Water companies, contractors and pond owners need to clear silt, sludge and gravel from culverts, tanks and basins without draining them or sending divers in. They need a tethered, tracked hydraulic dredging robot with a 600 mm auger hood. It is craned in with 1 t shackles and steered from the bank by camera. It works whole shifts in gritty water, and on hard floors and soft sludge.

About 60 a year are built to order, as a middle-priced product. The maker is a machine builder with machining, tube, sheet-metal, welding and paint shops. It buys castings, forgings, mouldings, heat treatment, gears, electronics and hydraulics from the trade.

The existing power unit gives 70 L/min at 240 bar, 24 V and flushing water at 20 bar. Its 50 m umbilical, 70 mm thick, holds pressure, return, drain and water hoses, a cable and a strain rope. Slurry leaves by a 4 inch hose.

| Need | Target or limit |
|---|---|
| Depth and sealing | 30 m, IP68 |
| Width | 800 mm at most |
| Height, without delivery hose | 1,000 mm at most |
| Length, without umbilical | 2,200 mm at most |
| Mass | 350 kg |
| Slurry pump | 150 m³/h at free delivery, 30 m head at shut-off, 40 mm solids; larger stones kept out |
| Auger torque in a jam | 230 N m |
| Push at the hood's lower edge | 2,900 N |
| Reach of that edge | 50 mm below to 180 mm above the tracks' floor |
| Sludge carried in the hood | 30 kg |
| Travel | 4 to 15 m/min |
| Oil parts | 250 bar |
| Electrical load | 190 W |

---

**What loads the machine**

Four cases size it: 3 bar of outside water, 2,900 N at the hood's edge, a jammed auger, and a clogged intake with the pump's 30 m head behind it. All the oil comes through one hose, so flow is budgeted too.

**Where the pump and the auger drive go**

| Choice | Option | Result |
|---|---|---|
| Pump | on the deck | 580 + 458 mm is 1,038 mm high; too tall |
| | behind the hull | adds 300 mm to 1,950; too long |
| | on the head, behind the hood | short rigid suction; chosen |
| Auger drive | motor on one end | 300 + 157 mm from the middle, plus 361 mm to the far guard bolts: 818 mm, too wide |
| | worm reducer in the middle | motor stands above the hood; chosen |

The pump's foot is centred only 22 mm behind the lift pivot, so its weight hardly loads the lift. The flights start 125 mm from the middle, clear of the reducer and of the intake openings, which end at 101 mm. Their opposite hands feed sludge inward to that intake.

The intake has eight openings 40 mm square, because 36 mm ones would stop stones that the pump can pass. Together they give 8 × 16 = 128 cm², or 2.2 m/s at 100 m³/h. Behind the lower four, though, the box's floor leaves only 23 mm under the bar between the rows, so 40 mm stones pass the upper four alone and can lodge in the lower. A rib stiffens the suction box against the clogged case; the stress in its 4 mm plates must still be worked out.

**Torque at each axis**

| Axis | Needed | Provided |
|---|---|---|
| Track | 2,900 N × 0.121 m = 351 N m, if one belt does it all | 250 cm³ orbital motor, 350 N m rated, 420 peak |
| Auger | 230 N m in a jam | 25 cm³ motor through 7.5:1; relief valve at 10.5 MPa |
| Impeller | 52 N m | 18 cm³ piston motor at 195 bar |
| Lift | 2,900 N × 0.448 m, plus 150 kg × 9.81 × 0.230 m: 1,638 N m | two 40/25 cylinders at 16 MPa: 24.5 kN × 0.086 m = 2,100 N m |

The lift figures are for the lowest position, where the cylinders' lever is shortest, with 150 kg for hood, auger drive and sludge taken at the auger's axis. The pump's weight stays behind the pivot and is left out. Two cylinders are used because the pump fills the middle. Counterbalance valves hold the head.

The slow track motors drive their sprockets directly. A fast motor would need a large reduction to reach 23 r/min.

**A belt that can swallow a stone**

A die spring behind each idler is fitted at 215 N/mm × 15 mm = 3.2 kN. In reverse, each belt's share of the push loads the idler with 2 × 1,450 = 2,900 N, so the idler stays put. A stone drives it back 14 mm, to 6.2 kN. That is 3.1 kN on each 6204 bearing, about half its static rating.

**A small dry room**

Sealing the whole hull would add about 27 L of buoyancy to the hull, which must outweigh a full hood. So only the room under the lid is dry, and the shoulders flood. At 3 bar:

- Lid, 12 mm over a 320 mm opening: 0.52 × 0.3 × (320/12)² = 111 MPa.
- Inner walls, 6 mm and 208 high: 0.5 × 0.3 × (208/6)² = 180 MPa.
- Floor, 5 mm between ribs 194 mm apart: 226 MPa at most.
- Nose and stern, 5 mm over at most 157 mm: 0.5 × 0.3 × (157/5)² = 148 MPa.

**Keeping grit out of the bearings**

Rollers, idlers and auger ends have 10 bar shaft seals with their lips toward the water, running on hardened steel. Fresh grease lifts the lips and carries grit out.

**Sharing 70 L/min**

Pump 46, auger 10, tracks 2 × 5.7 and lift 2.5 make 69.9 L/min. Each function has its own flow control. The pump's valve is ISO 4401 size 05 and the others size 03. The pump motor needs 195 of the 240 bar. Losses there and back are estimated at 34 bar, which leaves 11 spare.

**Plate first, at 60 a year**

Tooling would hardly pay, so most pieces are laser-cut and welded. Fits that matter are machined after welding.

| Pieces | Material | Process and its demands |
|---|---|---|
| Hull skin, hood shell, guards | S355 | laser, brake or rolls; flat facets, simple bends |
| Lid flange | S355, 20 mm | laser; faced and tapped after welding |
| Track beams, arms, suction box | S235 | laser, some pieces bent or rolled; open access for welding |
| Motor plates and their gussets | S355 | laser; pilot bored |
| Idlers | ductile iron | sand cast with draft, turned |
| Rollers | C45 | turned |
| Wheel axles, seal sleeves | stainless 420 | turned, hardened, ground |
| Sprockets; hubs | 450 HB wear steel; 42CrMo4 | laser; turned and broached |
| Flights | S355, 8 mm | laser, pressed to pitch |
| Manifold | C45 | milled and drilled; straight oil ways |
| Oil pipes | S235 | bent, plated |
| Lid | aluminium 6061-T6 | laser, rim chamfered |

Belts, motors, reducer, pump, cylinders, valves, lamps, cameras and fittings are bought.

**Hoses and the umbilical**

Steel pipes join the manifold to bulkhead unions. Outside, hoses to the head are at least 7% longer than their path at either end of the lift. A hinged tail swings 41° each way and leads the umbilical clear of the tracks. The strain rope loops round its pin, so hoses and cable carry no drag. A pipe round the hull takes flushing water to three nozzles over the hood.

**Building and servicing it**

1. Weld chassis, tail, water rail and head; machine their seats; paint.
2. Pin on the tail, then fit wheels, forks, travel motors, sprockets, belts and guards.
3. Fit manifold, pipes, valves and driver board; close the lid, then clamp on the rail.
4. Build up the head, pin it on, then fit cylinders, lamps, cameras and hoses.

Three welded eyes take the 1 t shackles; the water rail is no lifting point. The rail comes off before the lid. Belts are tensioned by a screw, reached through a window in the beam once the guard is off.

**Check against the brief**

| Target | Verdict |
|---|---|
| 30 m, IP68 | plates met: lid 111 of 6061-T6's 240 MPa, hull 226 of S355's 355; sealing to be tested; lamps, cameras and glands must be ordered for 30 m, as IP68 alone names no depth |
| Width 800 | met, 723 over guard bolts |
| Height 1,000 | met, about 860 with the hoses at their highest |
| Length 2,200 | met, about 1,950 with the head up |
| 350 kg | missed; estimated 402 kg, to be weighed. That weight also gives grip, so the buyer must choose between shedding 52 kg, chiefly from the head lest a full hood tip the robot, and adding some 330 kg of steel ballast for the full push, with eyes and tracks checked for it |
| Slurry pump | rated 150 m³/h and 30 m, which its maker must confirm at the motor's 2,500 r/min and 52 N m; flow through the intake to be tested |
| 40 mm solids | missed at the lower four openings; the pump passes 40 mm, and the intake's openings, 40 mm square, stop larger stones, but behind the lower row the suction box is only 124 − 135 × sin 48.3° = 23 mm high. Both rows must move 11° up the hood, which makes it 124 − 135 × sin 37.3° = 42 mm; the pump then loses its prime at 152 mm over the floor instead of 127 |
| Auger 230 N m | missed so far; above the reducer's 150 N m running rating, so its maker must confirm 230 N m in a jam or supply a larger one, for which the auger's hubs must make room |
| Push 2,900 N | drive and lift met; grip missed on wet concrete, which gives rubber 0.5 to 0.7: 2,900/(402 × 9.81) = 0.74 in air, and about 0.99 under water, where the dry room's 0.148 m² × 320 mm = 47 L and some 55 L of metal and rubber leave 300 kg; at 0.5 the push takes 2,900/(0.5 × 9.81) = 591 kg, so 291 are lacking, or 291/0.87 = 334 kg of steel, which water lightens by 13%; grip in sludge and hood welds to be tested |
| Edge −50 to +180 | met, about −80 to +216 |
| 30 kg sludge | lift met; tipping margin to be tested |
| 4 to 15 m/min | met at light load, 3 to 17 before leakage; top speed at full push to be tested |
| 250 bar | 18 × 2 pipe met: 25 × 14/(2 × 2) = 88 of S235's 235 MPa; cylinders met, bought for 250 bar because 180 would fall 70 short: 25 × 40/(2 × 6) = 83 MPa in their wall; missed by the orbital motors, which are rated 160 bar and protected by valves; the rest to be proof tested. Motors for 250 bar must be found, and room made for them if they are larger. The model below has no such motors, larger reducer, higher intake, lighter head or ballast yet; motors, reducer, intake and the buyer's choice hold up its release |
| 190 W | to be tested: five coils, lamps and cameras draw 7.5 A, 179 W, and the controller about 6 W, which leaves only 5 W |
| Middle price | not costed; parts and shop hours must be priced before release |
| 1 t shackles | met: all 402 kg would load one with 3.9 of its 9.8 kN; eyes to be proof loaded |
| Whole shifts in grit | not shown; seals, flights and pump need an endurance run |
| Soft sludge | not shown; the belts press with 300 × 9.81/(2 × 0.15 × 0.646) = 15 kPa under water, to be set against the sludge's strength |
| 4 inch hose, 70 mm umbilical | met: 101.6 mm stub, 76 mm between the tail's sides |

Weak spots still open: the guards are wider than the hood, so a 61 mm strip beside a wall stays uncleaned; the buyer must say whether the hood may exceed 600 mm. Cold oil slows the pump, because its pressure margin is small; the lowest oil temperature for full flow must be worked out.

design.py (build123d, millimetres) builds the pieces and their assembly, and ends with product, the parts list, where each made piece names the folder of its shop programs. Its other words: bodies: what moves as one, the first standing still; joins: how the copies of a body hold; joints: a tree, each at 0 in the pose drawn; stops: copies that meet at the end of a range; loops: pins that close a linkage; couples: gears, screws, belts and cables; rolls: how it runs on the floor; springs: their two ends; cables: drawn only; order: each copy with the way it comes from, and how far; show: about six seconds of the product at work; along: threaded on before the wire is fixed; digs: goes into the ground; yearly: how many are made in a year; spec: the ratings, loads, sizes and flows of such a product; drives: what moves each axis; tools: tool points with their payload. Part 1 of 5:

FILE: design.py
"""Tracked hydraulic dredging robot with a 600 mm auger hood and a slurry pump on its lifting head.

x runs from the hood to the tail, z is up; the origin lies on the floor under the middle of the tracks.
The head has a frame of its own: its origin is on the auger's axis, and it leans back by HEAD_LEAN.
"""
import functools
import math
from collections import defaultdict

from build123d import *


# ---------------------------------------------------------------- tracks
TRACK_Y = 230  # middle of a belt
AXLE_Z = 146  # height of sprocket and idler, and radius over the lugs
BELT_W, BELT_PITCH, BELT_LINKS = 150, 76, 27
WHEEL_R, BELT_T = 113, 16  # the belt's inside lies on this radius
TEETH, TOOTH_R, SPROCKET_T, SPROCKET_WINDOW_D, SPROCKET_WINDOW_R = 10, 123, 15, 42, 80
PITCH_R = TEETH * BELT_PITCH / math.tau
AXLE_X = (BELT_LINKS - TEETH) * BELT_PITCH / 4
HORN_GAP, HORN_T, HORN_H = 20, 12, 16  # the belt's guide horns
ROLLER_D, ROLLER_W, ROLLER_XS = 90, 88, (-125, 0, 125)
ROLLER_Z = AXLE_Z - WHEEL_R + ROLLER_D / 2
IDLER_W, IDLER_RIM, IDLER_HUB, IDLER_WEB = 70, 18, 68, 10
IDLER_WINDOWS, IDLER_WINDOW_D, IDLER_WINDOW_R = 5, 40, 66
# Each wheel and each end of the auger is filled with grease through a nipple. Its pressure seals turn their lips to the water, which presses them shut,
# and stand on a circlip or a shoulder; fresh grease lifts the lips and drives the grit out
BEARING_BORE, BEARING_D, BEARING_W, BEARING_SEAT = 20, 47, 14, 24  # 6204
CLIP_GROOVE, CLIP_SLOT, CIRCLIP_T, SEAL_W = 49.5, 1.85, 1.75, 7  # DIN 472
GREASE_WAY, GREASE_THREAD, GREASE_DEPTH = 3, 6, 7.5  # for a DIN 71412 nipple
BEAM_X, BEAM_Z, BEAM_W, BEAM_T, BEAM_TOP_X = (-230, 190), (60, 222), 100, 5, -200
BEAM_WALL_T, BEAM_WALL_Z, TENSION_WALL_X, TENSION_SCREW_L = 16, 128, 0, 80
BEAM_END_T, BEAM_END_Z = 6, 66
BEAM_WINDOW = (20, 92, 124, 176)  # reaches the tension screw
FORK_T, FORK_ZS, FORK_END, FORK_BACK, FORK_BACK_T, FORK_EYE_R, FORK_NECK = 8, (136, 176), -112, -140, 12, 20, 55
# The tension screw pushes the fork through a caged spring. Its 3.2 kN hold the idler against all that a belt can pull on the floor;
# a stone of up to 30 mm in the wrap drives the idler back, with 6.2 kN at the stop
RECOIL_D, RECOIL_BORE, RECOIL_FREE, RECOIL_L, RECOIL_RATE, RECOIL_TRAVEL = 50, 25, 115, 100, 215, 14  # ISO 10243, heavy load; N/mm
PLUNGER_STEM, PLUNGER_THREAD, PLUNGER_RELIEF, PLUNGER_HEAD, PLUNGER_POCKET, WASHER_T = 20, 25, 13, 10, (17, 3), 3
FORK_PLAY, GUIDE_H, GUIDE_PLAY, AXLE_PLAY = 1, 10, 0.5, 0.2  # a side, before the paint; the fork slides between four guide rails
FORK_TRAVEL = (-12, 30)  # forward to tension the belt, and back until its horns clear the idler
MOTOR_PLATE_T, MOTOR_PLATE_R, MOTOR_PLATE_END, MOTOR_SLOT = 10, 75, 30, 38  # the shaft slides in through the slot
# A gusset along each edge makes the motor's plate a channel, and ties it across the beam's end: 130 MPa and 0.2 degrees of toe with the motor stalled and the spring at its stop
GUSSET_T, GUSSET_H, GUSSET_ROOT, GUSSET_TOE = 8, 26, 22, 18
SPLINES, SPLINE_ROOT, SPLINE_D, SPLINE_W, SPLINE_COLLAR = 6, 26, 32, 6, 36  # ISO 14, 6 x 26 x 32: 65 MPa on its flanks at 420 N m
SPLINE_PLAY = 0.06  # at each flank: the sliding fit of ISO 14, H11 in the hub and d10 on the shaft; the root circle centres the hub
HUB_D, HUB_FLANGE, HUB_L, HUB_PCD, HUB_BOLTS = 50, 110, 45, 84, 6
HUB_SHOULDER = 27.5  # from the hub's inner end, which bears on the motor shaft's collar, to the sprocket
GUARD_Y, GUARD_T, GUARD_L, GUARD_FLAT, GUARD_LIP = 352, 4, 826, 162, 24
GUARD_BOLTS = [(side * x, z) for side in (-1, 1) for x, z in ((137, 203), (110, 142))]
CHEVRON_XS, CHEVRON = (283, 367), (55, 50, 28)  # tips; length, half height and thickness

# ---------------------------------------------------------------- chassis and hull (inside sizes)
TUBE, TUBE_WALL, TUBE_XS, TUBE_Z = 60, 4, (-70, 70), 155  # cross tubes
PEDESTAL_Y, PEDESTAL_T = 147, 6
PEDESTAL_WINDOWS = [((0, 253), 170, 54), ((205, 286), 150, 36), ((-150, 286), 60, 36)]  # middle, length and height
HULL_T, HULL_BEND, FLOOR_T = 5, 6, 5
RIB_XS, RIB_H, RIB_T = (-92, 108, 250), 45, 6  # under the floor, for 30 m of water
STERN_RIB_T, STERN_RIB_W, STERN_RIB_TOE = 6, 40, 18
HULL_Y, DECK_Y = 287, 194
FLOOR_Z, SHOULDER_Z, DECK_Z = 336, 444, 558
NOSE_X = (-236, -334, -232)  # at the floor, the tip and the deck
STERN_X, STERN_TIP_Z = (387, 406, 352), 373
FACET_SHOULDER_X, FACET_TIP_Y, FACET_LOW_Z = -200, 258, 361
FLANGE_Z, FLANGE_T, FLANGE_W, FLANGE_THREAD = 544, 20, 34, 12.5  # over the dry room its threads are blind, so no water follows the screws in
GASKET_T, GASKET_SET, STOP_D, LID_T = 5, 4, 15, 12  # each screw draws the lid down on a stop ring in the gasket
# Only the room under the lid is dry. The shoulders beside it flood through the floor and vent at the top, so that the tail stays heavy under water
DRY_Y, INNER_T = DECK_Y - FLANGE_W, 6
# About the idlers, 54 kg m hold it down in air, 25 in water and 19 in sludge of density 1.2. The hood's 30 kg of sludge weigh 11 under water, and tip it with 7 kg m.
FLOOD_XS, FLOOD_Y, FLOOD_SLOT = (-150, 0, 150, 300), 226, (124, 90)
VENT_D, VENT_Z, STERN_VENT = 12, 544, (188, 520)
LID_X, LID_L, LID_W = (NOSE_X[2] + STERN_X[2]) / 2, STERN_X[2] - NOSE_X[2], 2 * DECK_Y
LID_ROWS, LID_PITCH = (6, 5), (110, 89)
LID_SCREWS = [((i - (LID_ROWS[0] - 1) / 2) * LID_PITCH[0], (k - (LID_ROWS[1] - 1) / 2) * LID_PITCH[1])
              for i in range(LID_ROWS[0]) for k in range(LID_ROWS[1]) if i in (0, LID_ROWS[0] - 1) or k in (0, LID_ROWS[1] - 1)]
PORT, LARGE_PORT, MAIN_PORT, GLAND, SUPPLY_THREAD = 18, 22, 26, 16, 20  # hose, gland and connector threads, all of 1.5 pitch
CONES, CONE_DEPTH = {PORT: (12, 14.3), LARGE_PORT: (15, 17.3), MAIN_PORT: (18, 20.3)}, 7  # ISO 8434-1, 12L, 15L and 18L: the pipe, and the mouth of its 24 degree cone
NOSE_PORTS = {"pump P": (-88, 498, LARGE_PORT), "pump T": (88, 498, LARGE_PORT), "drain": (-100, 535, LARGE_PORT),
              "lamp": (-136, 530, GLAND), "camera": (136, 530, GLAND),
              "lift B": (-135, 420, PORT), "lift A": (135, 420, PORT), "auger B": (-135, 380, PORT), "auger A": (135, 380, PORT)}  # y, z, thread
STERN_PORTS = {"P": (-96, 516, MAIN_PORT), "T": (96, 516, MAIN_PORT), "drain": (30, 520, LARGE_PORT), "supply": (-30, 516, SUPPLY_THREAD),
               "lamp": (-130, 465, GLAND), "camera": (130, 465, GLAND), "relief": (90, 410, LARGE_PORT)}
SHELF_X, SHELF_Y, SHELF_Z, SHELF_L, SHELF_W, SHELF_T = -180, 236, 562, 80, 70, 5  # camera shelves on the shoulders
SHELF_HOLES = [(x, y) for x in (-20, 20) for y in (-20, 20)]
# It is craned by three eyes for 1 t shackles, two on the nose over the inner walls and one on the far shoulder. They take 2.2, 0.8 and 0.9 kN, and the legs pass behind the front lamp and before the hoop
EYE_T, EYE_R, EYE_HOLE, EYE_H, EYE_FOOT = 10, 18, 16, 20, 56
NOSE_EYE, SHOULDER_EYE = (157, 474), (250, 510)  # y and z; x and z
RAIL_D, RAIL_WALL, RAIL_R = 22, 3, 45  # a water pipe, and no sling point
NIPPLE_L, NIPPLE_SPIGOT, NIPPLE_SPIGOT_L, NIPPLE_THREAD, NIPPLE_RELIEF = 40, 16, 4, 14, 19.5  # one is welded into the tee, and into each end of rails and spray bar
NIPPLE_OUT = NIPPLE_L - NIPPLE_SPIGOT_L
RAIL_X, RAIL_Y, RAIL_Z = (-270, 322), 288, (517, 655)
RAIL_GAP, CLIP_X, CLIP_T, CLIP_L = 10, 35, 20, 54
# The rail is clamped on last, and lifts straight off its shallow saddles, so that a spindle and a driver reach the rear of the lid's flange under its hoop
CLIP_TOP, CLIP_SLIT, CLIP_CAP_TOP, CLIP_SEAT, CLIP_BOLTS = -8.5, 1, 19, 22.4, (-19, 19)  # from the rail's axis
POST_D, POST_H = 24, 27
LAMP_POST, REAR_POST = (-380, -199), (170, 548)  # x, y on the left horn; y, z on the stern
BRACKET_DROP = 80  # from a lamp's pivot to its foot
TAIL_X, TAIL_YAW = 495, -14
TAIL_L, TAIL_GAP, TAIL_T, TAIL_FRONT, TAIL_LEG = 435, 76, 6, 10, 45
TAIL_TOP, TAIL_H, TAIL_FOOT = 530, 76, 335
TAIL_FLARE_L, TAIL_FLARE = 45, 25  # the sides' ends turn outward, so that the umbilical doesn't chafe
LUG_T, LUG_R, LUG_ZS = 10, 22, (382, 472)  # the tail's hinge
TAIL_PIN_L = LUG_ZS[1] + LUG_T - LUG_ZS[0]
COVER_X, COVER_T, COVER_LEG, COVER_BOLT_XS, COVER_BOLT_Z = (250, 385), 3, 42, (275, 355), 518
COVER_TOP, COVER_LIP, COVER_FLARE = 545, 20, 15

# ---------------------------------------------------------------- lift
ARM_Y = 209  # middle of an arm, its horn and its cylinder
PIVOT, CYLINDER_PIN = (-513, 368), (-449, 514)  # x, z
PIN_D, PIN_HOLE = 20, 20.2
HORN_PLATE_T, HORN_INSIDE, HORN_TOP = 8, 44, 507
PIVOT_R, EYE_LUG_R = 30, 23
HORN_WINDOW = [(-388, 472), (-346, 472), (-358, 438), (-318, 384), (-390, 384), (-428, 430)]
STRAP_T, HORN_STRAP_X, HORN_STRAP_HOLES = 4, -415, [(-370, -14), (-370, 14)]
ARM_W, ARM_T, BOSS_W, BOSS_D, BOSS_SPIGOT, BUSH_D, BUSH_L = 40, 6, 42, 54, 38, 23, 20
CYLINDER_BORE, CYLINDER_ROD, CYLINDER_TUBE, CYLINDER_FRONT, EYE_W = 40, 25, 52, 277, 25
CYLINDER_PORT_XS, CYLINDER_PORT_Z = (72, 226), 38
CYLINDER_CLOSED, CYLINDER_STROKE = 332, 85  # the ends of the stroke are the lift's stops

# ---------------------------------------------------------------- head, in its own frame
AUGER, HEAD_LEAN = (-822, 214), 10
HOOD_W, CHEEK_T, HOOD_R, HOOD_T = 600, 8, 135, 5
HOOD_START, HOOD_HEEL, SCRAPER_L, SCRAPER_T, SCRAPER_LAND = -68, 25, 116, 6, 1.5  # where the curve begins, in degrees; the flat before it
VISOR_RISE, VISOR_L, LIP_TURN, LIP_L, HOOD_BEND = 45, 50, 114, 28, 6
LIP_HOLES, LIP_PITCH = 6, 110
CHEEK_NOSE = (-135, -23)
ROD_PIN = (-17, 180)
ARM_TOP, ARM_BOTTOM = [(6, 174), (130, 168), (258, 227)], [(130, 14), (188, 119), (286, 176)]  # three points of each edge's arc
WORM_X = 50  # the reducer's centre distance
STOOL_X, STOOL_Y, STOOL_Z, STOOL_T, STOOL_TOP_T = (-36, 108), 70, 232, 4, 12
ROOF_WINDOW, ROOF_WINDOW_Y = (40, 89), 57  # degrees
SEAT_Z, SEAT_T, SEAT_SIZE = 80, 8, (92, 110)  # the reducer hangs from this plate
SEAT_BOLTS, SEAT_PILOT = [(x, y) for x in (-34, 34) for y in (-46, 46)], 56
DRIVE_TUBE = (88.9, 3.2)  # an O-ring round the pilot at each end keeps it dry, and with it the coupling and the worm's seal
SEAT_CORD, SEAT_GROOVE_D, SEAT_GROOVE_H = 2, 61.4, 1.5  # squeezed 25%
STOOL_RING, STOOL_CORD, STOOL_GROOVE_D, STOOL_GROOVE_H = 82.5, 2.5, 89.2, 1.9  # squeezed 24%
MOTOR_PILOT, MOTOR_BOLTS, MOTOR_SHAFT, MOTOR_SHAFT_L, MOTOR_FLANGE_T = 82.55, 106.4, 25, 58, 14  # SAE A two-bolt flange
MOTOR_KEY_Z, MOTOR_COLLAR, MOTOR_COLLAR_D = -38, 15, 30
MOTOR_PORTS, MOTOR_PORT_X = ((-18, 52), (18, 64)), 50
TROUGH_Y, TROUGH_DEPTH, TROUGH_END, TROUGH_T = 110, 128, 385, 4
# A rib across the suction box bears the pump's whole head when the grate clogs in deep water. Its sniped corners clear the bends and let the box drain
TROUGH_RIB_X, TROUGH_RIB_H, TROUGH_RIB_KNEE, TROUGH_RIB_TOE, TROUGH_RIB_SNIPE = 220, 30, 30, 10, 8
# Two rows of four square openings keep out what the pump can't pass. They lie at the hood's foot, and the suction box is airtight above them,
# so the pump keeps its prime down to 127 mm over the floor, and draws from there; 128 cm2, 2.2 m/s at 100 m3/h.
# Behind the lower row the box's floor leaves only 23 mm under the bar, so 40 mm stones pass the upper row alone until both rows move 11 degrees up the hood
GRATE, GRATE_W, GRATE_PITCH = (2, 4), 40, 54
GRATE_START, GRATE_OPEN, GRATE_STEP = -56, 17.7, 20.2  # degrees; 40 mm at the hood's inside
FOOT_CORD, FOOT_GROOVE, FOOT_GROOVE_H = 5, (100, 113), 3.8  # an O-ring in the pump's foot, round its inlet, squeezed 24%
PUMP_X, PUMP_Z, PUMP_SEAT_R, PUMP_SEAT_T, PUMP_INLET = 324, 70, 150, 6, 80  # 3 inch inlet
PUMP_BOLTS = [(x, y) for x in (-46, 46) for y in (-128, 128)]
PUMP_H, PUMP_MOTOR_TURN, PUMP_MOTOR_PCD = 265, -45, 103  # ISO 3019-2 four-bolt flange, 80 pilot
KNEE_Z, KNEE_BEND, KNEE_L = 70, 25, 118  # the bent-axis motor
DRAIN_SWINGS = (20, -10)  # its drain's elbows, on the motor and on the nose, are turned apart, so that the hose keeps a wide bow when the head is up
OUTLET, OUTLET_Z, STUB_L = (-169, 100), 190, 130  # from the pump's foot
STUB_THREAD, STUB_PITCH, STUB_THREAD_ANGLE, STUB_THREAD_MINOR = 87.884, 2.309, 55, 84.926  # the outlet's G3 thread, ISO 228-1
STUB_D, STUB_BEAD = 101.6, 104  # a 4 inch delivery hose, ISO 1307, is clamped on behind each of two beads at the site
AUGER_R, AUGER_PITCH, FLIGHT_T, FLIGHT_TURN = 110, 210, 8, 220
FLIGHT_Y, FLIGHT_STARTS = 125, (20, -46)  # they begin well beside the grate, so that a stone which lies in it isn't wedged
AUGER_HUB_D, AUGER_HUB_WALL, AUGER_HUB_Y, AUGER_TUBE_Y = 60.3, 4, (46.5, 279), (90, 258)
CROSS_BOLT_Y, CROSS_BOLT_TURN = 268, 150
AUGER_SHAFT_D, AUGER_BEARING_Y, CROSS_HOLE, AUGER_HUB_BORE = 25, 292, 10.2, 25.25  # bright bar h9
SEAL_SLEEVE_D, SEAL_SLEEVE_L = 24.9, 12  # the hardened ring on which a seal runs; pressed on, it swells to 24.93, and passes the reducer's 25 H7
# Only the reducer locates the auger, between its two hubs. Each end bearing is fast on the shaft, between sleeve and circlip, and slides in its housing
HUB_PLAY, BEARING_FLOAT = 0.5, 1.5  # each way
SHAFT_GROOVE, SHAFT_SLOT, SHAFT_CLIP_T, SHAFT_TIP = 19, 1.3, 1.2, 4.5  # DIN 471; from the bearing to the shaft's end
KEY_GRIP = 0.03  # keyseats are P9
CAP_D, CAP_T, CAP_CHAMFER, HOUSING_T, HOUSING_SPIGOT, CAP_PCD = 110, 12, 2, 6, 62, 86
BEARING_PAD_D, BEARING_PAD_T = 114, 4  # a ring welded on each cheek, as thick again before it is faced
CAP_CORD, CAP_GROOVE_D, CAP_GROOVE_H, CAP_SPIGOT_L = 2, 53, 1.5, 2.5  # an O-ring round the cap's spigot, squeezed 25%
FLANGE_CORD, FLANGE_GROOVE_D, FLANGE_GROOVE_H, PUMP_PILOT = 2.5, 86.6, 1.9, 80  # an O-ring round the pump motor's pilot, squeezed 24%
SPRAY, SPRAY_L, NOZZLE_YS, NOZZLE_TILT = (-71, 286), 470, (-175, 0, 175), 20
SPRAY_BOLT, SPRAY_POST_T, SPRAY_BRACKET_T, SPRAY_HOLE = (-16, 274), 10, 20, 22.25

# ---------------------------------------------------------------- inside the hull
MANIFOLD_X, MANIFOLD = -30, (320, 100, 70)
STATIONS, STATION_PITCH = ("pump", "auger", "lift", "left", "right"), 52
STATION_XS = [(k - (len(STATIONS) - 1) / 2) * STATION_PITCH for k in range(1, len(STATIONS))]  # all but the pump's
FLOOR_PORTS = [(MANIFOLD_X + x, side * 120) for x in STATION_XS[-2:] for side in (-1, 1)]  # to the travel motors
VALVE_SCREWS = [(side * x, y) for x, y in ((15.5, 21.5), (16.25, -19)) for side in (-1, 1)]  # ISO 4401 size 03; P lies toward -x, A toward +y
VALVE_PT, VALVE_AB, VALVE_BORE = 10.4, 8.75, 7
PUMP_STATION_X, PUMP_VALVE_SCREWS = -116, [(x, y) for x in (-23, 23) for y in (-27, 27)]  # ISO 4401 size 05, without the second T; B feeds the motor
PUMP_VALVE_WAYS = {"P": (16.7, 0), "A": (1.6, 10.3), "B": (1.6, -10.3), "T": (-9.5, 23.8)}
PUMP_VALVE_BORE, PUMP_CROSS_D, PUMP_SLANT_D, PUMP_T_LEAN = 11, 12, 10, 9  # its T leans forward, past the cross way of A
SLANT_D, SLANT_SPOT, SLANT_SPOT_OVER = 6.5, 3, 0.2  # P and T slant to their galleries; each starts on a spot face square to its drill, whose mouth keeps to the 7.5 or 11.2 of ISO 4401
WORK_PORT_DEPTH, GALLERY_D, GALLERY_Y, GALLERY_DEPTH = 22, 14, 23, 52  # P lies to the left and T to the right, far enough apart for a spanner
SPOT_FACES, SPOT_DEPTH, PORT_CHAMFER = {PORT: 29, LARGE_PORT: 34}, 1, 0.3  # ISO 9974-1 ports, sealed on their spot faces
MANIFOLD_BOLTS = [(x, y) for x in (-138, 138) for y in (-40, 40)]
MANIFOLD_COUNTERBORE = (14, 8.6)  # the front screws lie under the pump's regulator
POCKET_L, POCKET_R, POCKET_DEPTH, REBATE_W, REBATE_DEPTH = 246, 10, 25, 15, 30  # a pocket and two rebates lighten the manifold between its pads
PAD_T, VALVE_H, VALVE_CLAMP, SANDWICH_H, VALVE_GRIP = 20, 50, 22, 40, 8  # two sandwich plates and a valve leave 10 under the lid
PUMP_REGULATOR, PUMP_VALVE, PUMP_VALVE_CLAMP, PUMP_VALVE_GRIP = (70, 110, 50), (70, 80, 64), 30, 10
TRAY_X, TRAY, TRAY_T = 266, (140, 190, 28), 4
BOARD, BOARD_T, STANDOFF_H = (160, 100), 1.6, 10
BOARD_HOLES = [(x, y) for x in (-75, 0, 75) for y in (-45, 45)]
COILS = [(station, side) for station in STATIONS for side in (-1, 1) if (station, side) != ("pump", 1)]  # the pump turns one way only
COIL_TERMINALS = [(-side * (24 + 10 * STATIONS.index(station)), -42) for station, side in COILS]
TERMINALS = {"supply": (16, 42), "bus": (-16, 42), "probe": (-72, 10), "front lamp": (62, 42), "rear lamp": (48, 42), "front camera": (-60, 42), "rear camera": (-42, 42)}
PROBE_AT, PROBE_THREAD = (-60, 62), 8

EDGE_BREAK = 0.3  # on every laser-cut edge of metal: tumbled, brushed by hand on long plates, milled round the lid and the cheeks; not drawn
PITCH = {3: 0.5, 4: 0.7, 5: 0.8, 6: 1, 8: 1.25, 10: 1.5, 12: 1.75, 16: 2, 18: 1.5, 22: 1.5, 26: 1.5}
HEXAGON = {6: (10, 4), 8: (13, 5.3), 10: (16, 6.4), 12: (18, 7.5), 16: (24, 10)}  # ISO 4017: across flats, head height
SOCKET = {3: (5.5, 2.5), 5: (8.5, 4), 6: (10, 5), 8: (13, 6), 10: (16, 8), 12: (18, 10)}  # ISO 4762: head, key

CUT, ARC = Mode.SUBTRACT, "arc"
UP = (Align.CENTER, Align.CENTER, Align.MIN)
X, Y, Z = Vector(1, 0, 0), Vector(0, 1, 0), Vector(0, 0, 1)
SIDES = (-1, 1)  # left and right
HEAD = Pos(AUGER[0], 0, AUGER[1]) * Rot(0, HEAD_LEAN, 0)
ARM_PIVOT = (HEAD.inverse() * Pos(PIVOT[0], 0, PIVOT[1])).position
HOOD_INSIDE = HOOD_W / 2 - CHEEK_T
BEAM_INSIDE = BEAM_W - 2 * BEAM_T
FORK_INSIDE, ROLLER_AXLE_L = BEAM_INSIDE - 2 * (FORK_T + FORK_PLAY), BEAM_INSIDE - 2 * AXLE_PLAY


# ================================================================ features that many pieces share
def polar(radius, degrees):
    return Vector(radius * math.cos(math.radians(degrees)), radius * math.sin(math.radians(degrees)))


def rod(d, start, end, mode=Mode.ADD):
    """A cylinder between two points."""
    way = Vector(end) - Vector(start)
    with Locations(Plane(Vector(start), z_dir=way)):
        Cylinder(d / 2, way.length, align=UP, mode=mode)


def block(xs, ys, zs, mode=Mode.ADD):
    with Locations((sum(xs) / 2, sum(ys) / 2, sum(zs) / 2)):
        Box(abs(xs[1] - xs[0]), abs(ys[1] - ys[0]), abs(zs[1] - zs[0]), mode=mode)


def holes(d, centres):
    """Round holes in the open sketch."""
    with Locations(*centres):
        Circle(d / 2, mode=CUT)


def spin(points, plane=Plane.XY, mode=Mode.ADD):
    """Revolves (diameter, z) points about the plane's normal."""
    with BuildSketch(Plane(plane.origin, plane.x_dir, -plane.y_dir)) as section:
        Polygon(*[(d / 2, z) for d, z in points], align=None)
    revolve(section.sketch, Axis(plane.origin, plane.z_dir), mode=mode)


def point_of(d):
    """Height of a 118 degree drill point."""
    return d / 2 / math.tan(math.radians(59))


def drilled(d, at, way, depth):
    spin([(0, 0), (d, 0), (d, depth), (0, depth + point_of(d))], Plane(Vector(at), z_dir=way), CUT)


def core_of(d):
    """Tap drill."""
    return round(d - PITCH[d] + 0.01, 1)


def tapped(d, at, way, depth, run_out=3):
    """A blind thread, drilled run_out pitches deeper."""
    core, deep = core_of(d), depth + run_out * PITCH[d]
    spin([(0, 0), (d, 0), (d, depth), (core, depth), (core, deep), (0, deep + point_of(core))], Plane(Vector(at), z_dir=way), CUT)


def hexagon(flats, z0, z1, plane=Plane.XY):
    with BuildSketch(plane.offset(z0)) as section:
        RegularPolygon(flats / 2, 6, major_radius=False)
    extrude(section.sketch, z1 - z0)


def contour(points):
    """A closed outline; a point marked ARC is the middle of an arc between its neighbours."""
    ring = [*points, points[0]]
    with BuildSketch() as outline:
        with BuildLine():
            for a, b, c in zip(ring, ring[1:], [*ring[2:], None]):
                if ARC in tuple(b):
                    ThreePointArc(a, b[:2], c)
                elif ARC not in tuple(a):
                    Line(a, b)
        make_face()
    return outline.sketch


def route(start, heading, moves, offset):
    """Outline points offset to the left of a path of lengths and (radius, degrees to the left) bends."""
    here = Vector(start)
    flat = lambda p, way: tuple(p + polar(offset, way + 90))[:2]
    points = [flat(here, heading)]
    for move in moves:
        if isinstance(move, tuple):
            radius, turn = math.copysign(move[0], move[1]), move[1]
            centre = here + polar(radius, heading + 90)
            points.append((*flat(centre + polar(radius, heading + turn / 2 - 90), heading + turn / 2), ARC))
            heading += turn
            here = centre + polar(radius, heading - 90)
        else:
            here += polar(move, heading)
        points.append(flat(here, heading))
    return points


def strip(start, heading, moves, t):
    """The section of a bent sheet, from the path of its middle."""
    return contour(route(start, heading, moves, t / 2) + route(start, heading, moves, -t / 2)[::-1])


def channel(width, height, t, radius):
    """The section of a U that opens toward +y, by its outside sizes; the back lies on y = 0."""
    leg, bend = height - t - radius, (radius + t / 2, 90)
    return strip((-(width - t) / 2, height), -90, [leg, bend, width - 2 * (t + radius), bend, leg], t)


def fold(first, second, t, radius):
    """Two flat panels and the bend between them. Each lists the corners of its inside face, beginning with the common edge."""
    a, b = Vector(first[0]), Vector(first[1])
    along = (b - a).normalized()
    ways = [((Vector(p[2]) - a) - along * (Vector(p[2]) - a).dot(along)).normalized() for p in (first, second)]
    half = math.radians(ways[0].get_angle(ways[1])) / 2
    setback, centre = radius / math.tan(half), a + (ways[0] + ways[1]).normalized() * (radius / math.sin(half))
    ends, planes = [], []
    for corners, way in zip((first, second), ways):
        plane = Plane(a + way * setback, along, a + way * setback - centre)
        local = [plane.to_local_coords(Vector(p)) for p in corners]
        cross = lambda p, q: p.X + (q.X - p.X) * p.Y / (p.Y - q.Y)
        ends.append((cross(local[0], local[-1]), cross(local[1], local[2])))
        planes.append(plane)
        with BuildSketch(plane) as panel:
            Polygon((ends[-1][0], 0), (ends[-1][1], 0), *[(p.X, p.Y) for p in local[2:]], align=None)
        extrude(panel.sketch, t, dir=plane.z_dir)
    low, high = max(e[0] for e in ends), min(e[1] for e in ends)
    with BuildSketch(Plane(planes[0].origin, along, along.cross(planes[0].z_dir))) as section:
        Polygon((low, 0), (high, 0), (high, t), (low, t), align=None)
    turn = along if planes[0].z_dir.cross(planes[1].z_dir).dot(along) > 0 else -along
    revolve(section.sketch, Axis(centre, turn), 180 - 2 * math.degrees(half))


def stepped(steps, chamfer=0.5, inside=False):
    """(diameter, z) points of a turned outline from z = 0; steps are (diameter, end), and outer corners are chamfered."""
    points, start, sign = [], 0, 1 if inside else -1
    for k, (d, end) in enumerate(steps):
        free = [j in (-1, len(steps)) or sign * (steps[j][0] - d) > 3 * chamfer for j in (k - 1, k + 1)]
        points += [(d + 2 * sign * chamfer, start), (d, start + chamfer)] if free[0] else [(d, start)]
        points += [(d, end - chamfer), (d + 2 * sign * chamfer, end)] if free[1] else [(d, end)]
        start = end
    return points


def turned(shape):
    """A turned body from its outside and its bore, if it has one."""
    outside, bore = shape
    spin(outside + (bore or [(0, 0), (0, outside[-1][1])])[::-1])


def keyway(bore, width, z0, z1):
    """DIN 6885 keyway in a hub, toward +x."""
    block((0, keyway_top(bore, width)), (-width / 2, width / 2), (z0, z1), CUT)


def keyway_top(bore, width):
    return bore / 2 + {6: 2.8, 8: 3.3}[width]


def key_floor(shaft, width):
    return shaft / 2 - {6: 3.5, 8: 4}[width]


def keyseat(shaft, width, length, z):
    """DIN 6885 keyseat in a shaft, toward +x."""
    with BuildSketch(Plane((key_floor(shaft, width), 0, z), Z, X)) as slot:
        SlotOverall(length - KEY_GRIP, width - KEY_GRIP)
    extrude(slot.sketch, width, mode=CUT)


# ================================================================ hull
def between(a, b, share):
    return a + (b - a) * share


def slope_plane(low, high, z, y, out):
    """The outside of a nose or stern plate through the inside points low and high (x, z), at height z; x runs up the plate."""
    up = (Vector(high[0], 0, high[1]) - Vector(low[0], 0, low[1])).normalized()
    normal = Vector(up.Z, 0, -up.X) * out
    base = Vector(low[0], y, low[1]) + normal * HULL_T
    return Plane(base + up * ((z - base.Z) / up.Z), up, normal)


def on_nose(y, z):
    low, tip, top = zip(NOSE_X, (FLOOR_Z, SHOULDER_Z, DECK_Z))
    return slope_plane(*((tip, top) if z >= SHOULDER_Z else (low, tip)), z, y, -1)


def on_stern(y, z):
    return slope_plane((STERN_X[1], STERN_TIP_Z), (STERN_X[2], DECK_Z), z, y, 1)


def shoulder_y(z):
    """The outside of the shoulder at a height."""
    run, rise = HULL_Y - DECK_Y, DECK_Z - SHOULDER_Z
    return HULL_Y - run * (z - SHOULDER_Z) / rise + HULL_T * math.hypot(run, rise) / rise


def corners(side):
    """The inside corners of one half of the hull."""
    c = dict(floor_front=(NOSE_X[0], HULL_Y, FLOOR_Z), floor_rear=(STERN_X[0], HULL_Y, FLOOR_Z),
             deck_front=(NOSE_X[2], DECK_Y, DECK_Z), deck_rear=(STERN_X[2], DECK_Y, DECK_Z),
             shoulder_front=(FACET_SHOULDER_X, HULL_Y, SHOULDER_Z), shoulder_rear=(STERN_X[2], HULL_Y, SHOULDER_Z),
             tip=(NOSE_X[1], FACET_TIP_Y, SHOULDER_Z), edge=(NOSE_X[1], HULL_Y, SHOULDER_Z), stern_tip=(STERN_X[1], HULL_Y, STERN_TIP_Z))
    c = {name: Vector(x, side * y, z) for name, (x, y, z) in c.items()}
    c["facet_low"] = between(c["floor_front"], c["edge"], (FACET_LOW_Z - FLOOR_Z) / (SHOULDER_Z - FLOOR_Z))
    normal = (c["facet_low"] - c["tip"]).cross(c["shoulder_front"] - c["tip"])
    c["facet_high"] = between(c["edge"], c["deck_front"], (c["tip"] - c["edge"]).dot(normal) / (c["deck_front"] - c["edge"]).dot(normal))
    return c


NOSE_FACET, STERN_FACET = ("tip", "shoulder_front", "facet_high", "facet_low"), ("stern_tip", "deck_rear", "shoulder_rear")


def facet_plane(names, side):
    """A corner facet's inside face, with the normal pointing out on the left and in on the right."""
    a, b, c = [corners(side)[name] for name in names[:3]]
    normal = (b - a).cross(c - a)
    return Plane(a, b - a, normal if normal.Y < 0 else -normal)


def facet(names, outline):
    """Its corners are rounded to clear the bends of the plates beside it."""
    plane = facet_plane(names, -1)
    with BuildPart() as plate:
        with BuildSketch() as face:
            Polygon(*[tuple(plane.to_local_coords(corners(-1)[name]))[:2] for name in outline], align=None)
            fillet(face.vertices(), 3)
        extrude(amount=HULL_T)
    return plate.part


def make_nose_facet():
    return facet(NOSE_FACET, ("tip", "facet_low", "shoulder_front", "facet_high"))


def make_stern_facet():
    return facet(STERN_FACET, STERN_FACET)


def hull_side(side):
    c = corners(side)
    knuckle = [c["shoulder_front"], c["shoulder_rear"]]
    with BuildPart() as plate:
        fold(knuckle + [c[n] for n in ("stern_tip", "floor_rear", "floor_front", "facet_low")],
             knuckle + [c[n] for n in ("deck_rear", "deck_front", "facet_high")], HULL_T, HULL_BEND)
        vent, out = Vector(SHELF_X, side * shoulder_y(VENT_Z), VENT_Z), Vector(0, side * (DECK_Z - SHOULDER_Z), HULL_Y - DECK_Y).normalized()
        rod(VENT_D, vent + out, vent - out * (HULL_T + 1), CUT)  # under the shelf
    return plate.part


def make_left_side():
    return hull_side(-1)


def make_right_side():
    return hull_side(1)


def port_holes(ports, on_wall):
    for y, z, thread in ports.values():
        wall = on_wall(y, z)
        rod(thread + 0.5, wall.origin + wall.z_dir, wall.origin - wall.z_dir * (HULL_T + 1), CUT)


def make_nose():
    left, right = corners(-1), corners(1)
    panel = lambda *names: [left["tip"], right["tip"], *[right[n] for n in names], *[left[n] for n in names[::-1]]]
    with BuildPart() as plate:
        fold(panel("facet_high", "deck_front"), panel("facet_low", "floor_front"), HULL_T, HULL_BEND)
        port_holes(NOSE_PORTS, on_nose)
    return plate.part


def make_stern():
    left, right = corners(-1), corners(1)
    panel = lambda name, lap: [left["stern_tip"] - Y * lap, right["stern_tip"] + Y * lap, right[name] + Y * lap, left[name] - Y * lap]
    with BuildPart() as plate:
        fold(panel("deck_rear", 0), panel("floor_rear", HULL_T / 2), HULL_T, HULL_BEND)  # its foot laps the sides
        port_holes(STERN_PORTS, on_stern)
        for side in SIDES:
            vent = on_stern(side * STERN_VENT[0], STERN_VENT[1])
            rod(VENT_D, vent.origin + vent.z_dir, vent.origin - vent.z_dir * (HULL_T + 1), CUT)
    return plate.part


def make_floor():
    with BuildPart() as plate:
        with BuildSketch():
            with Locations(((NOSE_X[0] + STERN_X[0]) / 2, 0)):
                Rectangle(STERN_X[0] - NOSE_X[0], 2 * (HULL_Y + HULL_T))
            holes(PORT + 0.5, FLOOR_PORTS)
            with Locations(*[(x, side * FLOOD_Y) for x in FLOOD_XS for side in SIDES]):
                SlotOverall(*FLOOD_SLOT, mode=CUT)
        extrude(amount=FLOOR_T)
    return plate.part


def make_inner_wall():  # a side of the dry room, from the floor to the lid's flange: 180 MPa at 3 bar
    nose, stern = list(zip(NOSE_X, (FLOOR_Z, SHOULDER_Z, DECK_Z))), list(zip(STERN_X, (FLOOR_Z, STERN_TIP_Z, DECK_Z)))
    with BuildPart() as plate:
        with BuildSketch() as outline:
            Polygon(*stern, (STERN_X[2], FLANGE_Z), (NOSE_X[2], FLANGE_Z), *nose[::-1], align=None)
            tips = outline.vertices().sort_by(Axis.X)
            fillet([tips[0], tips[-1]], HULL_BEND + 1)
        extrude(amount=INNER_T)
    return plate.part


def lid_plate(t, hole, opening):
    with BuildPart() as plate:
        with BuildSketch():
            RectangleRounded(LID_L, LID_W, 2)
            if opening:
                RectangleRounded(LID_L - 2 * FLANGE_W, LID_W - 2 * FLANGE_W, 10, mode=CUT)
            if hole:
                holes(hole, LID_SCREWS)
        extrude(amount=t)
    return plate.part


FLANGE_RUN_OUT = 2
SIDE_SCREWS = [(x, y) for x, y in LID_SCREWS if abs(x) < LID_L / 2 - FLANGE_W]  # over the flooded shoulders


def make_lid_flange():  # faced after welding
    with BuildPart() as flange:
        add(lid_plate(FLANGE_T, None, True))
        for x, y in LID_SCREWS:
            tapped(8, (x, y, FLANGE_T), -Z, FLANGE_T if (x, y) in SIDE_SCREWS else FLANGE_THREAD, FLANGE_RUN_OUT)
    return flange.part


def make_lid_gasket():
    return lid_plate(GASKET_T, STOP_D + 1, True)


def make_gasket_stop():
    return make_ring(9, STOP_D, GASKET_SET)


def make_lid():
    return lid_plate(LID_T, 9, False)


def make_pedestal():  # carries the hull on the cross tubes, and stiffens its floor from end to end
    top, foot, front, rear = FLOOR_Z - FLOOR_T, TUBE_Z - TUBE / 2 - 20, NOSE_X[0], STERN_X[0]
    with BuildPart() as plate:
        with BuildSketch() as outline:
            Polygon((-125, foot), (125, foot), (125, 230), (300, 270), (rear, top - 25), (rear, top), (front, top), (front, top - 30), (-125, 230), align=None)
            fillet(outline.vertices().filter_by_position(Axis.Y, foot, top - 40), 15)
            with Locations(*[(x, TUBE_Z) for x in TUBE_XS]):
                RectangleRounded(TUBE + 0.3, TUBE + 0.3, 2 * TUBE_WALL, mode=CUT)
            for middle, length, height in PEDESTAL_WINDOWS:
                with Locations(middle):
                    SlotOverall(length, height, mode=CUT)
        extrude(amount=PEDESTAL_T)
    return plate.part


def make_floor_rib():
    with BuildPart() as rib:
        Box(2 * PEDESTAL_Y - PEDESTAL_T, RIB_H, RIB_T, align=UP)
    return rib.part


def make_stern_rib():  # backs the stern and the tail's lugs
    head = between(STERN_X[1], STERN_X[2], (FLANGE_Z - STERN_TIP_Z) / (DECK_Z - STERN_TIP_Z))
    knee, toe = STERN_X[0] - STERN_RIB_W, FLOOR_Z + STERN_RIB_TOE
    with BuildPart() as rib:
        with BuildSketch() as outline:
            Polygon((RIB_XS[-1], FLOOR_Z), (STERN_X[0], FLOOR_Z), (STERN_X[1], STERN_TIP_Z), (head, FLANGE_Z), (STERN_X[2] - FLANGE_W + 4, FLANGE_Z),
                    (knee, STERN_TIP_Z + 40), (knee, toe), (RIB_XS[-1], toe), align=None)
            fillet(outline.vertices().sort_by(Axis.X)[-1], HULL_BEND + 1)
            fillet(outline.vertices().sort_by_distance((knee, toe))[0], 12)
        extrude(amount=STERN_RIB_T)
    return rib.part


def make_cross_tube():
    with BuildPart() as tube:
        with BuildSketch():
            RectangleRounded(TUBE, TUBE, 2 * TUBE_WALL)
            RectangleRounded(TUBE - 2 * TUBE_WALL, TUBE - 2 * TUBE_WALL, TUBE_WALL, mode=CUT)
        extrude(amount=TRACK_Y - BEAM_W / 2, both=True)
    return tube.part


def make_horn_plate():
    (px, pz), (cx, cz) = PIVOT, CYLINDER_PIN
    foot = pz - PIVOT_R
    nose = [(on_nose(0, z).origin.X, z) for z in (foot, SHOULDER_Z, HORN_TOP)]
    eye = [tuple(Vector(cx, cz) + polar(EYE_LUG_R, a))[:2] for a in (62, 130, 200)]
    with BuildPart() as plate:
        with BuildSketch() as outline:
            Polygon(*HORN_WINDOW, align=None)
            fillet(outline.vertices(), 10)
            window = outline.sketch
            add(contour([(px, pz + PIVOT_R), (px - PIVOT_R, pz, ARC), (px, foot), *nose, (cx + 64, HORN_TOP),
                         eye[0], (*eye[1], ARC), eye[2], (cx - 15, 440, ARC)]), mode=Mode.REPLACE)
            add(window, mode=CUT)
            holes(PIN_HOLE, [PIVOT, CYLINDER_PIN])
        extrude(amount=HORN_PLATE_T)
    return plate.part


def make_horn_strap():
    with BuildPart() as plate:
        block((HORN_STRAP_X, on_nose(0, HORN_TOP - STRAP_T).origin.X), (-HORN_INSIDE / 2, HORN_INSIDE / 2), (0, STRAP_T))
        with Locations(*HORN_STRAP_HOLES):
            Hole(3)
    return plate.part


def make_horn_web():
    with BuildPart() as plate:
        Box(62, HORN_INSIDE, STRAP_T, align=UP)
    return plate.part


def make_shelf():
    """The camera's shelf, from its top face; y points away from the hull."""
    with BuildPart() as plate:
        with BuildSketch():
            with Locations((0, (shelf_root() + SHELF_W / 2) / 2)):
                Rectangle(SHELF_L, SHELF_W / 2 - shelf_root())
            holes(26, [(0, 0)])
            holes(5, SHELF_HOLES)
        extrude(amount=-SHELF_T)
    return plate.part


def shelf_root():
    return shoulder_y(SHELF_Z - SHELF_T) - SHELF_Y


def make_shelf_gusset():
    top, edge = SHELF_Z - SHELF_T, SHELF_Y + SHELF_W / 2
    with BuildPart() as plate:
        with BuildSketch():
            Polygon((shoulder_y(top), top), (shoulder_y(top - 38), top - 38), (edge, top - 6), (edge, top), align=None)
        extrude(amount=SHELF_T)
    return plate.part


POST = (stepped([(POST_D, POST_H)]), None)
POST_THREAD = 16


def make_lamp_post():
    with BuildPart() as post:
        turned(POST)
        tapped(8, Z * POST_H, -Z, POST_THREAD)
    return post.part


def rail_corners(side):
    return [(RAIL_X[0] + NIPPLE_OUT, side * RAIL_Y, RAIL_Z[0]), (RAIL_X[1], side * RAIL_Y, RAIL_Z[0]), (RAIL_X[1], side * RAIL_Y, RAIL_Z[1]), (RAIL_X[1], side * RAIL_GAP, RAIL_Z[1])]


def rail(side):
    """Half of the water pipe that runs round the hull."""
    with BuildPart() as pipe:
        with BuildLine() as path:
            FilletPolyline(*rail_corners(side), radius=RAIL_R)
        with BuildSketch(Plane(rail_corners(side)[0], z_dir=X)):
            Circle(RAIL_D / 2)
            Circle(RAIL_D / 2 - RAIL_WALL, mode=CUT)
        sweep(path=path.line)
    return pipe.part


def make_left_rail():
    return rail(-1)


def make_right_rail():
    return rail(1)


SHOULDER_LEAN = math.degrees(math.atan2(HULL_Y - DECK_Y, DECK_Z - SHOULDER_Z))

CLIP_THREAD = 16


def make_rail_clip():
    """A saddle from the shoulder to the rail, about the rail's axis; x points away from the shoulder."""
    stand = (RAIL_Y - shoulder_y(RAIL_Z[0])) * math.cos(math.radians(SHOULDER_LEAN))
    with BuildPart() as saddle:
        with BuildSketch():
            Polygon((-stand, -CLIP_L / 2), (CLIP_TOP, -CLIP_L / 2), (CLIP_TOP, CLIP_L / 2), (-stand, CLIP_L / 2), align=None)
            holes(CLIP_SEAT, [((CLIP_SEAT - RAIL_D) / 2, 0)])
        extrude(amount=CLIP_T)
        for y in CLIP_BOLTS:
            tapped(6, (CLIP_TOP, y, CLIP_T / 2), -X, CLIP_THREAD)
    return saddle.part


def make_rail_cap():
    """The clamp's other half, in the saddle's frame; it bears on the rail, and leaves a slit for the bolts to draw on."""
    foot, centre = CLIP_TOP + CLIP_SLIT, (RAIL_D - CLIP_SEAT) / 2
    with BuildPart() as cap:
        with BuildSketch() as outline:
            Polygon((foot, -CLIP_L / 2), (CLIP_CAP_TOP, -CLIP_L / 2), (CLIP_CAP_TOP, CLIP_L / 2), (foot, CLIP_L / 2), align=None)
            fillet(outline.vertices().group_by(Axis.X)[-1], 2)
            with Locations((centre - RAIL_D / 2, 0)):
                SlotCenterToCenter(RAIL_D, CLIP_SEAT, mode=CUT)
        extrude(amount=CLIP_T)
        for y in CLIP_BOLTS:
            rod(6.6, (foot, y, CLIP_T / 2), (CLIP_CAP_TOP, y, CLIP_T / 2), CUT)
    return cap.part


def make_lifting_eye():
    """Its foot lies along x."""
    flank = [tuple(Vector(0, EYE_H) + polar(EYE_R, a))[:2] for a in (25, 90, 155)]
    with BuildPart() as plate:
        with BuildSketch():
            add(contour([(-EYE_FOOT / 2, 0), (EYE_FOOT / 2, 0), flank[0], (*flank[1], ARC), flank[2]]))
            holes(EYE_HOLE, [(0, EYE_H)])
        extrude(amount=EYE_T / 2, both=True)
    return plate.part


def cone_seat(thread, z, way=1):
    """(diameter, z) points of the cone and the pipe's stop in an end that lies at z and faces up (1) or down (-1), from the mouth inward."""
    pipe, mouth = CONES[thread]
    return [(d, z - way * depth) for d, depth in ((mouth, 0), (pipe + 0.2, round((mouth - pipe - 0.2) / 2 / math.tan(math.radians(12)), 1)), (pipe + 0.2, CONE_DEPTH), (pipe - 3, CONE_DEPTH))]


TEE_D, TEE_L = 32, 56
TEE = (stepped([(TEE_D, TEE_L)], 1), stepped([(RAIL_D + 0.3, TEE_L)], inside=True))
NIPPLE = (stepped([(NIPPLE_SPIGOT - 0.2, NIPPLE_SPIGOT_L), (RAIL_D, NIPPLE_L - NIPPLE_THREAD - 4), (NIPPLE_RELIEF, NIPPLE_L - NIPPLE_THREAD), (LARGE_PORT, NIPPLE_L)], 0.8),
          [(CONES[LARGE_PORT][0] - 3, 0), *cone_seat(LARGE_PORT, NIPPLE_L)[::-1]])


def make_rail_tee():
    with BuildPart() as sleeve:
        turned(TEE)
        rod(NIPPLE_SPIGOT, (0, 0, TEE_L / 2), (TEE_D, 0, TEE_L / 2), CUT)
    return sleeve.part


def make_tee_nipple():
    with BuildPart() as nipple:
        turned(NIPPLE)
    return nipple.part


# ================================================================ tail: it swings after the umbilical
def tail_lug(z):
    root = on_stern(0, z).origin.X - TAIL_X
    with BuildPart() as plate:
        with BuildSketch():
            add(contour([(root, -LUG_R), (0, -LUG_R), (LUG_R, 0, ARC), (0, LUG_R), (root, LUG_R)]))
            holes(PIN_HOLE, [(0, 0)])
        extrude(amount=LUG_T)
    return plate.part


def make_lower_lug():
    return tail_lug(LUG_ZS[0])


def make_upper_lug():
    return tail_lug(LUG_ZS[1])


def tail_side(way):
    """Its end is bent toward z (1) or away from it (-1)."""
    under, knee, bend = TAIL_TOP - TAIL_H, TAIL_L - TAIL_FLARE_L, (1.5 * TAIL_T, way * TAIL_FLARE)
    with BuildPart() as plate:
        with BuildSketch() as outline:
            Polygon((-TAIL_FRONT, TAIL_FOOT), (TAIL_LEG, TAIL_FOOT), (TAIL_LEG, under - 55), (TAIL_LEG + 48, under),
                    (knee, under), (knee, TAIL_TOP), (-TAIL_FRONT, TAIL_TOP), align=None)
            fillet(outline.vertices().sort_by(Axis.X)[:-2], 6)
            holes(6, [(x, COVER_BOLT_Z) for x in COVER_BOLT_XS])
        extrude(amount=TAIL_T)
        with BuildSketch(Plane.XZ.offset(-TAIL_TOP)):
            add(strip((knee, TAIL_T / 2), 0, [bend, TAIL_FLARE_L], TAIL_T))
        extrude(amount=TAIL_H)
        tip = plate.faces().sort_by(Axis.X)[-1]
        fillet(tip.edges().sort_by(SortBy.LENGTH)[:2], 6)
    return plate.part


def make_tail_side():
    return tail_side(1)


def make_right_tail_side():
    return tail_side(-1)


def make_tail_knuckle():
    half = TAIL_GAP / 2
    with BuildPart() as plate:
        with BuildSketch():
            Polygon((TAIL_LEG - 5, -half), (TAIL_LEG - 5, half), (-5, half), (-26, 12), (-26, -12), (-5, -half), align=None)
            holes(PIN_HOLE, [(0, 0)])
        extrude(amount=LUG_T)
    return plate.part


def make_tail_cover():
    """Bridges the tail over the umbilical; the origin is on its top, at the front edge."""
    length, width = COVER_X[1] - COVER_X[0], TAIL_GAP + 2 * TAIL_T + 2 * COVER_T
    with BuildPart() as cover:
        with BuildSketch(Plane((0, 0, 0), -Y, X)):
            add(channel(width, COVER_LEG, COVER_T, COVER_T))
        extrude(amount=length)
        fillet(cover.edges().filter_by(Axis.Y).group_by(Axis.Z)[0], 10)
        with BuildSketch(Plane.XZ):  # a lip at each end turns up
            add(strip((length, -COVER_T / 2), 0, [COVER_T, (1.5 * COVER_T, COVER_FLARE), COVER_LIP], COVER_T))
            mirror(about=Plane.YZ.offset(length / 2))
        extrude(amount=width / 2 - 2 * COVER_T - 2, both=True)
        rod(12, (length / 2, 0, 1), (length / 2, 0, -COVER_T), CUT)
        for x in COVER_BOLT_XS:
            at = Vector(x - COVER_X[0], 0, COVER_BOLT_Z - COVER_TOP)
            rod(6.6, at - Y * width, at + Y * width, CUT)
    return cover.part


# ================================================================ track units, about the middle of a belt; the outside is -y for the left one
def beam_plate(window):
    with BuildPart() as plate:
        with BuildSketch() as outline:
            with Locations((sum(BEAM_X) / 2, sum(BEAM_Z) / 2)):
                Rectangle(BEAM_X[1] - BEAM_X[0], BEAM_Z[1] - BEAM_Z[0])
            fillet(outline.vertices().group_by(Axis.Y)[0], 12)
            holes(11, [(x, ROLLER_Z) for x in ROLLER_XS])
            if window:
                x0, x1, z0, z1 = window
                with Locations(((x0 + x1) / 2, (z0 + z1) / 2)):
                    RectangleRounded(x1 - x0, z1 - z0, 8, mode=CUT)
        extrude(amount=BEAM_T)
    return plate.part


def make_inner_beam_plate():
    return beam_plate(None)


def make_outer_beam_plate():
    return beam_plate(BEAM_WINDOW)


def make_beam_top():
    with BuildPart() as plate:
        block((BEAM_TOP_X, BEAM_X[1]), (BEAM_T - BEAM_W / 2, BEAM_W / 2 - BEAM_T), (0, BEAM_T))
    return plate.part


def make_beam_wall():
    half, top = BEAM_W / 2 - BEAM_T, BEAM_Z[1] - BEAM_T
    with BuildPart() as plate:
        with BuildSketch():
            Polygon((-half, BEAM_WALL_Z), (half, BEAM_WALL_Z), (half, top), (-half, top), align=None)
            holes(16, [(0, AXLE_Z)])
        extrude(amount=BEAM_WALL_T)
    return plate.part


def make_beam_end():
    with BuildPart() as plate:
        block((-BEAM_INSIDE / 2, BEAM_INSIDE / 2), (BEAM_END_Z, BEAM_Z[1] - BEAM_T), (0, BEAM_END_T))
    return plate.part


MOTOR_PLATE_BOLTS = [(0, side * MOTOR_BOLTS / 2) for side in SIDES]
PILOT_BORE = MOTOR_PILOT + 0.05


def make_motor_plate():
    root = BEAM_X[1] - AXLE_X
    with BuildPart() as plate:
        with BuildSketch():
            half = [(root, MOTOR_PLATE_R), (MOTOR_PLATE_END, MOTOR_PLATE_R), (MOTOR_PLATE_R - 10, MOTOR_PLATE_END)]
            Polygon(*[(x, -y) for x, y in half], *half[::-1], align=None)
            holes(PILOT_BORE, [(0, 0)])
            Rectangle(MOTOR_PLATE_R, MOTOR_SLOT, align=(Align.MIN, Align.CENTER), mode=CUT)
            holes(13, MOTOR_PLATE_BOLTS)
        extrude(amount=MOTOR_PLATE_T)
    return plate.part


def make_motor_gusset():
    """From the corner between the beam's end and the motor's plate; its root passes before the sprocket's teeth."""
    length, width = AXLE_X + MOTOR_PLATE_END - BEAM_X[1], BEAM_W - MOTOR_PLATE_T
    with BuildPart() as plate:
        with BuildSketch() as outline:
            Polygon((0, 0), (length, 0), (length, GUSSET_H - GUSSET_TOE), (length - GUSSET_TOE, GUSSET_H), (GUSSET_ROOT, GUSSET_H),
                    (GUSSET_ROOT, width - GUSSET_TOE), (GUSSET_ROOT - GUSSET_TOE, width), (0, width), align=None)
            fillet(outline.vertices().sort_by_distance((GUSSET_ROOT, GUSSET_H))[0], 12)
        extrude(amount=GUSSET_T)
    return plate.part


def make_fork_cheek():
    """About the idler's axis."""
    reach, r = FORK_END + AXLE_X, FORK_EYE_R
    low, high = [z - AXLE_Z for z in FORK_ZS]
    with BuildPart() as plate:
        with BuildSketch():
            add(contour([(FORK_NECK, low), (reach, low), (reach, high), (FORK_NECK, high), (0, r), (-r, 0, ARC), (0, -r)]))
            holes(11, [(0, 0)])
        extrude(amount=FORK_T)
    return plate.part


def make_fork_back():
    with BuildPart() as plate:
        with BuildSketch():
            with Locations((0, sum(FORK_ZS) / 2)):
                Rectangle(FORK_INSIDE, FORK_ZS[1] - FORK_ZS[0])
            with Locations((0, AXLE_Z)):  # the spring's seat
                Circle(RECOIL_D / 2)
            holes(PLUNGER_STEM + 0.5, [(0, AXLE_Z)])
        extrude(amount=FORK_BACK_T)
    return plate.part


PLUNGER_SEAT = PLUNGER_THREAD + FORK_BACK_T + RECOIL_L  # from its tip to the spring's rear end
PLUNGER_L = PLUNGER_SEAT + PLUNGER_HEAD
PLUNGER = (stepped([(16, PLUNGER_THREAD - WASHER_T), (PLUNGER_RELIEF, PLUNGER_THREAD), (PLUNGER_STEM, PLUNGER_THREAD + FORK_BACK_T + RECOIL_TRAVEL),
                    (RECOIL_BORE - 0.5, PLUNGER_SEAT), (RECOIL_D, PLUNGER_L)]), None)


def make_recoil_plunger():
    """Cages the spring against the fork's back, which slides on its stem as far as the shoulder; the tension screw stands in its pocket."""
    with BuildPart() as plunger:
        turned(PLUNGER)
        rod(PLUNGER_POCKET[0], Z * PLUNGER_L, Z * (PLUNGER_L - PLUNGER_POCKET[1]), CUT)
    return plunger.part


def make_fork_guide():
    with BuildPart() as bar:
        block((BEAM_X[0], FORK_END + FORK_TRAVEL[1]), (0, GUIDE_H), (0, FORK_T))
    return bar.part


def wheel_bore(width):
    """Two bearing seats with their circlip grooves, and the shoulders between them."""
    clip = BEARING_SEAT - BEARING_W
    half = [(BEARING_D + 1.6, 0), (BEARING_D, 0.8), (BEARING_D, clip - CLIP_SLOT), (CLIP_GROOVE, clip - CLIP_SLOT), (CLIP_GROOVE, clip),
            (BEARING_D, clip), (BEARING_D, BEARING_SEAT), (BEARING_D - 6, BEARING_SEAT)]
    return half + [(d, width - z) for d, z in half[::-1]]
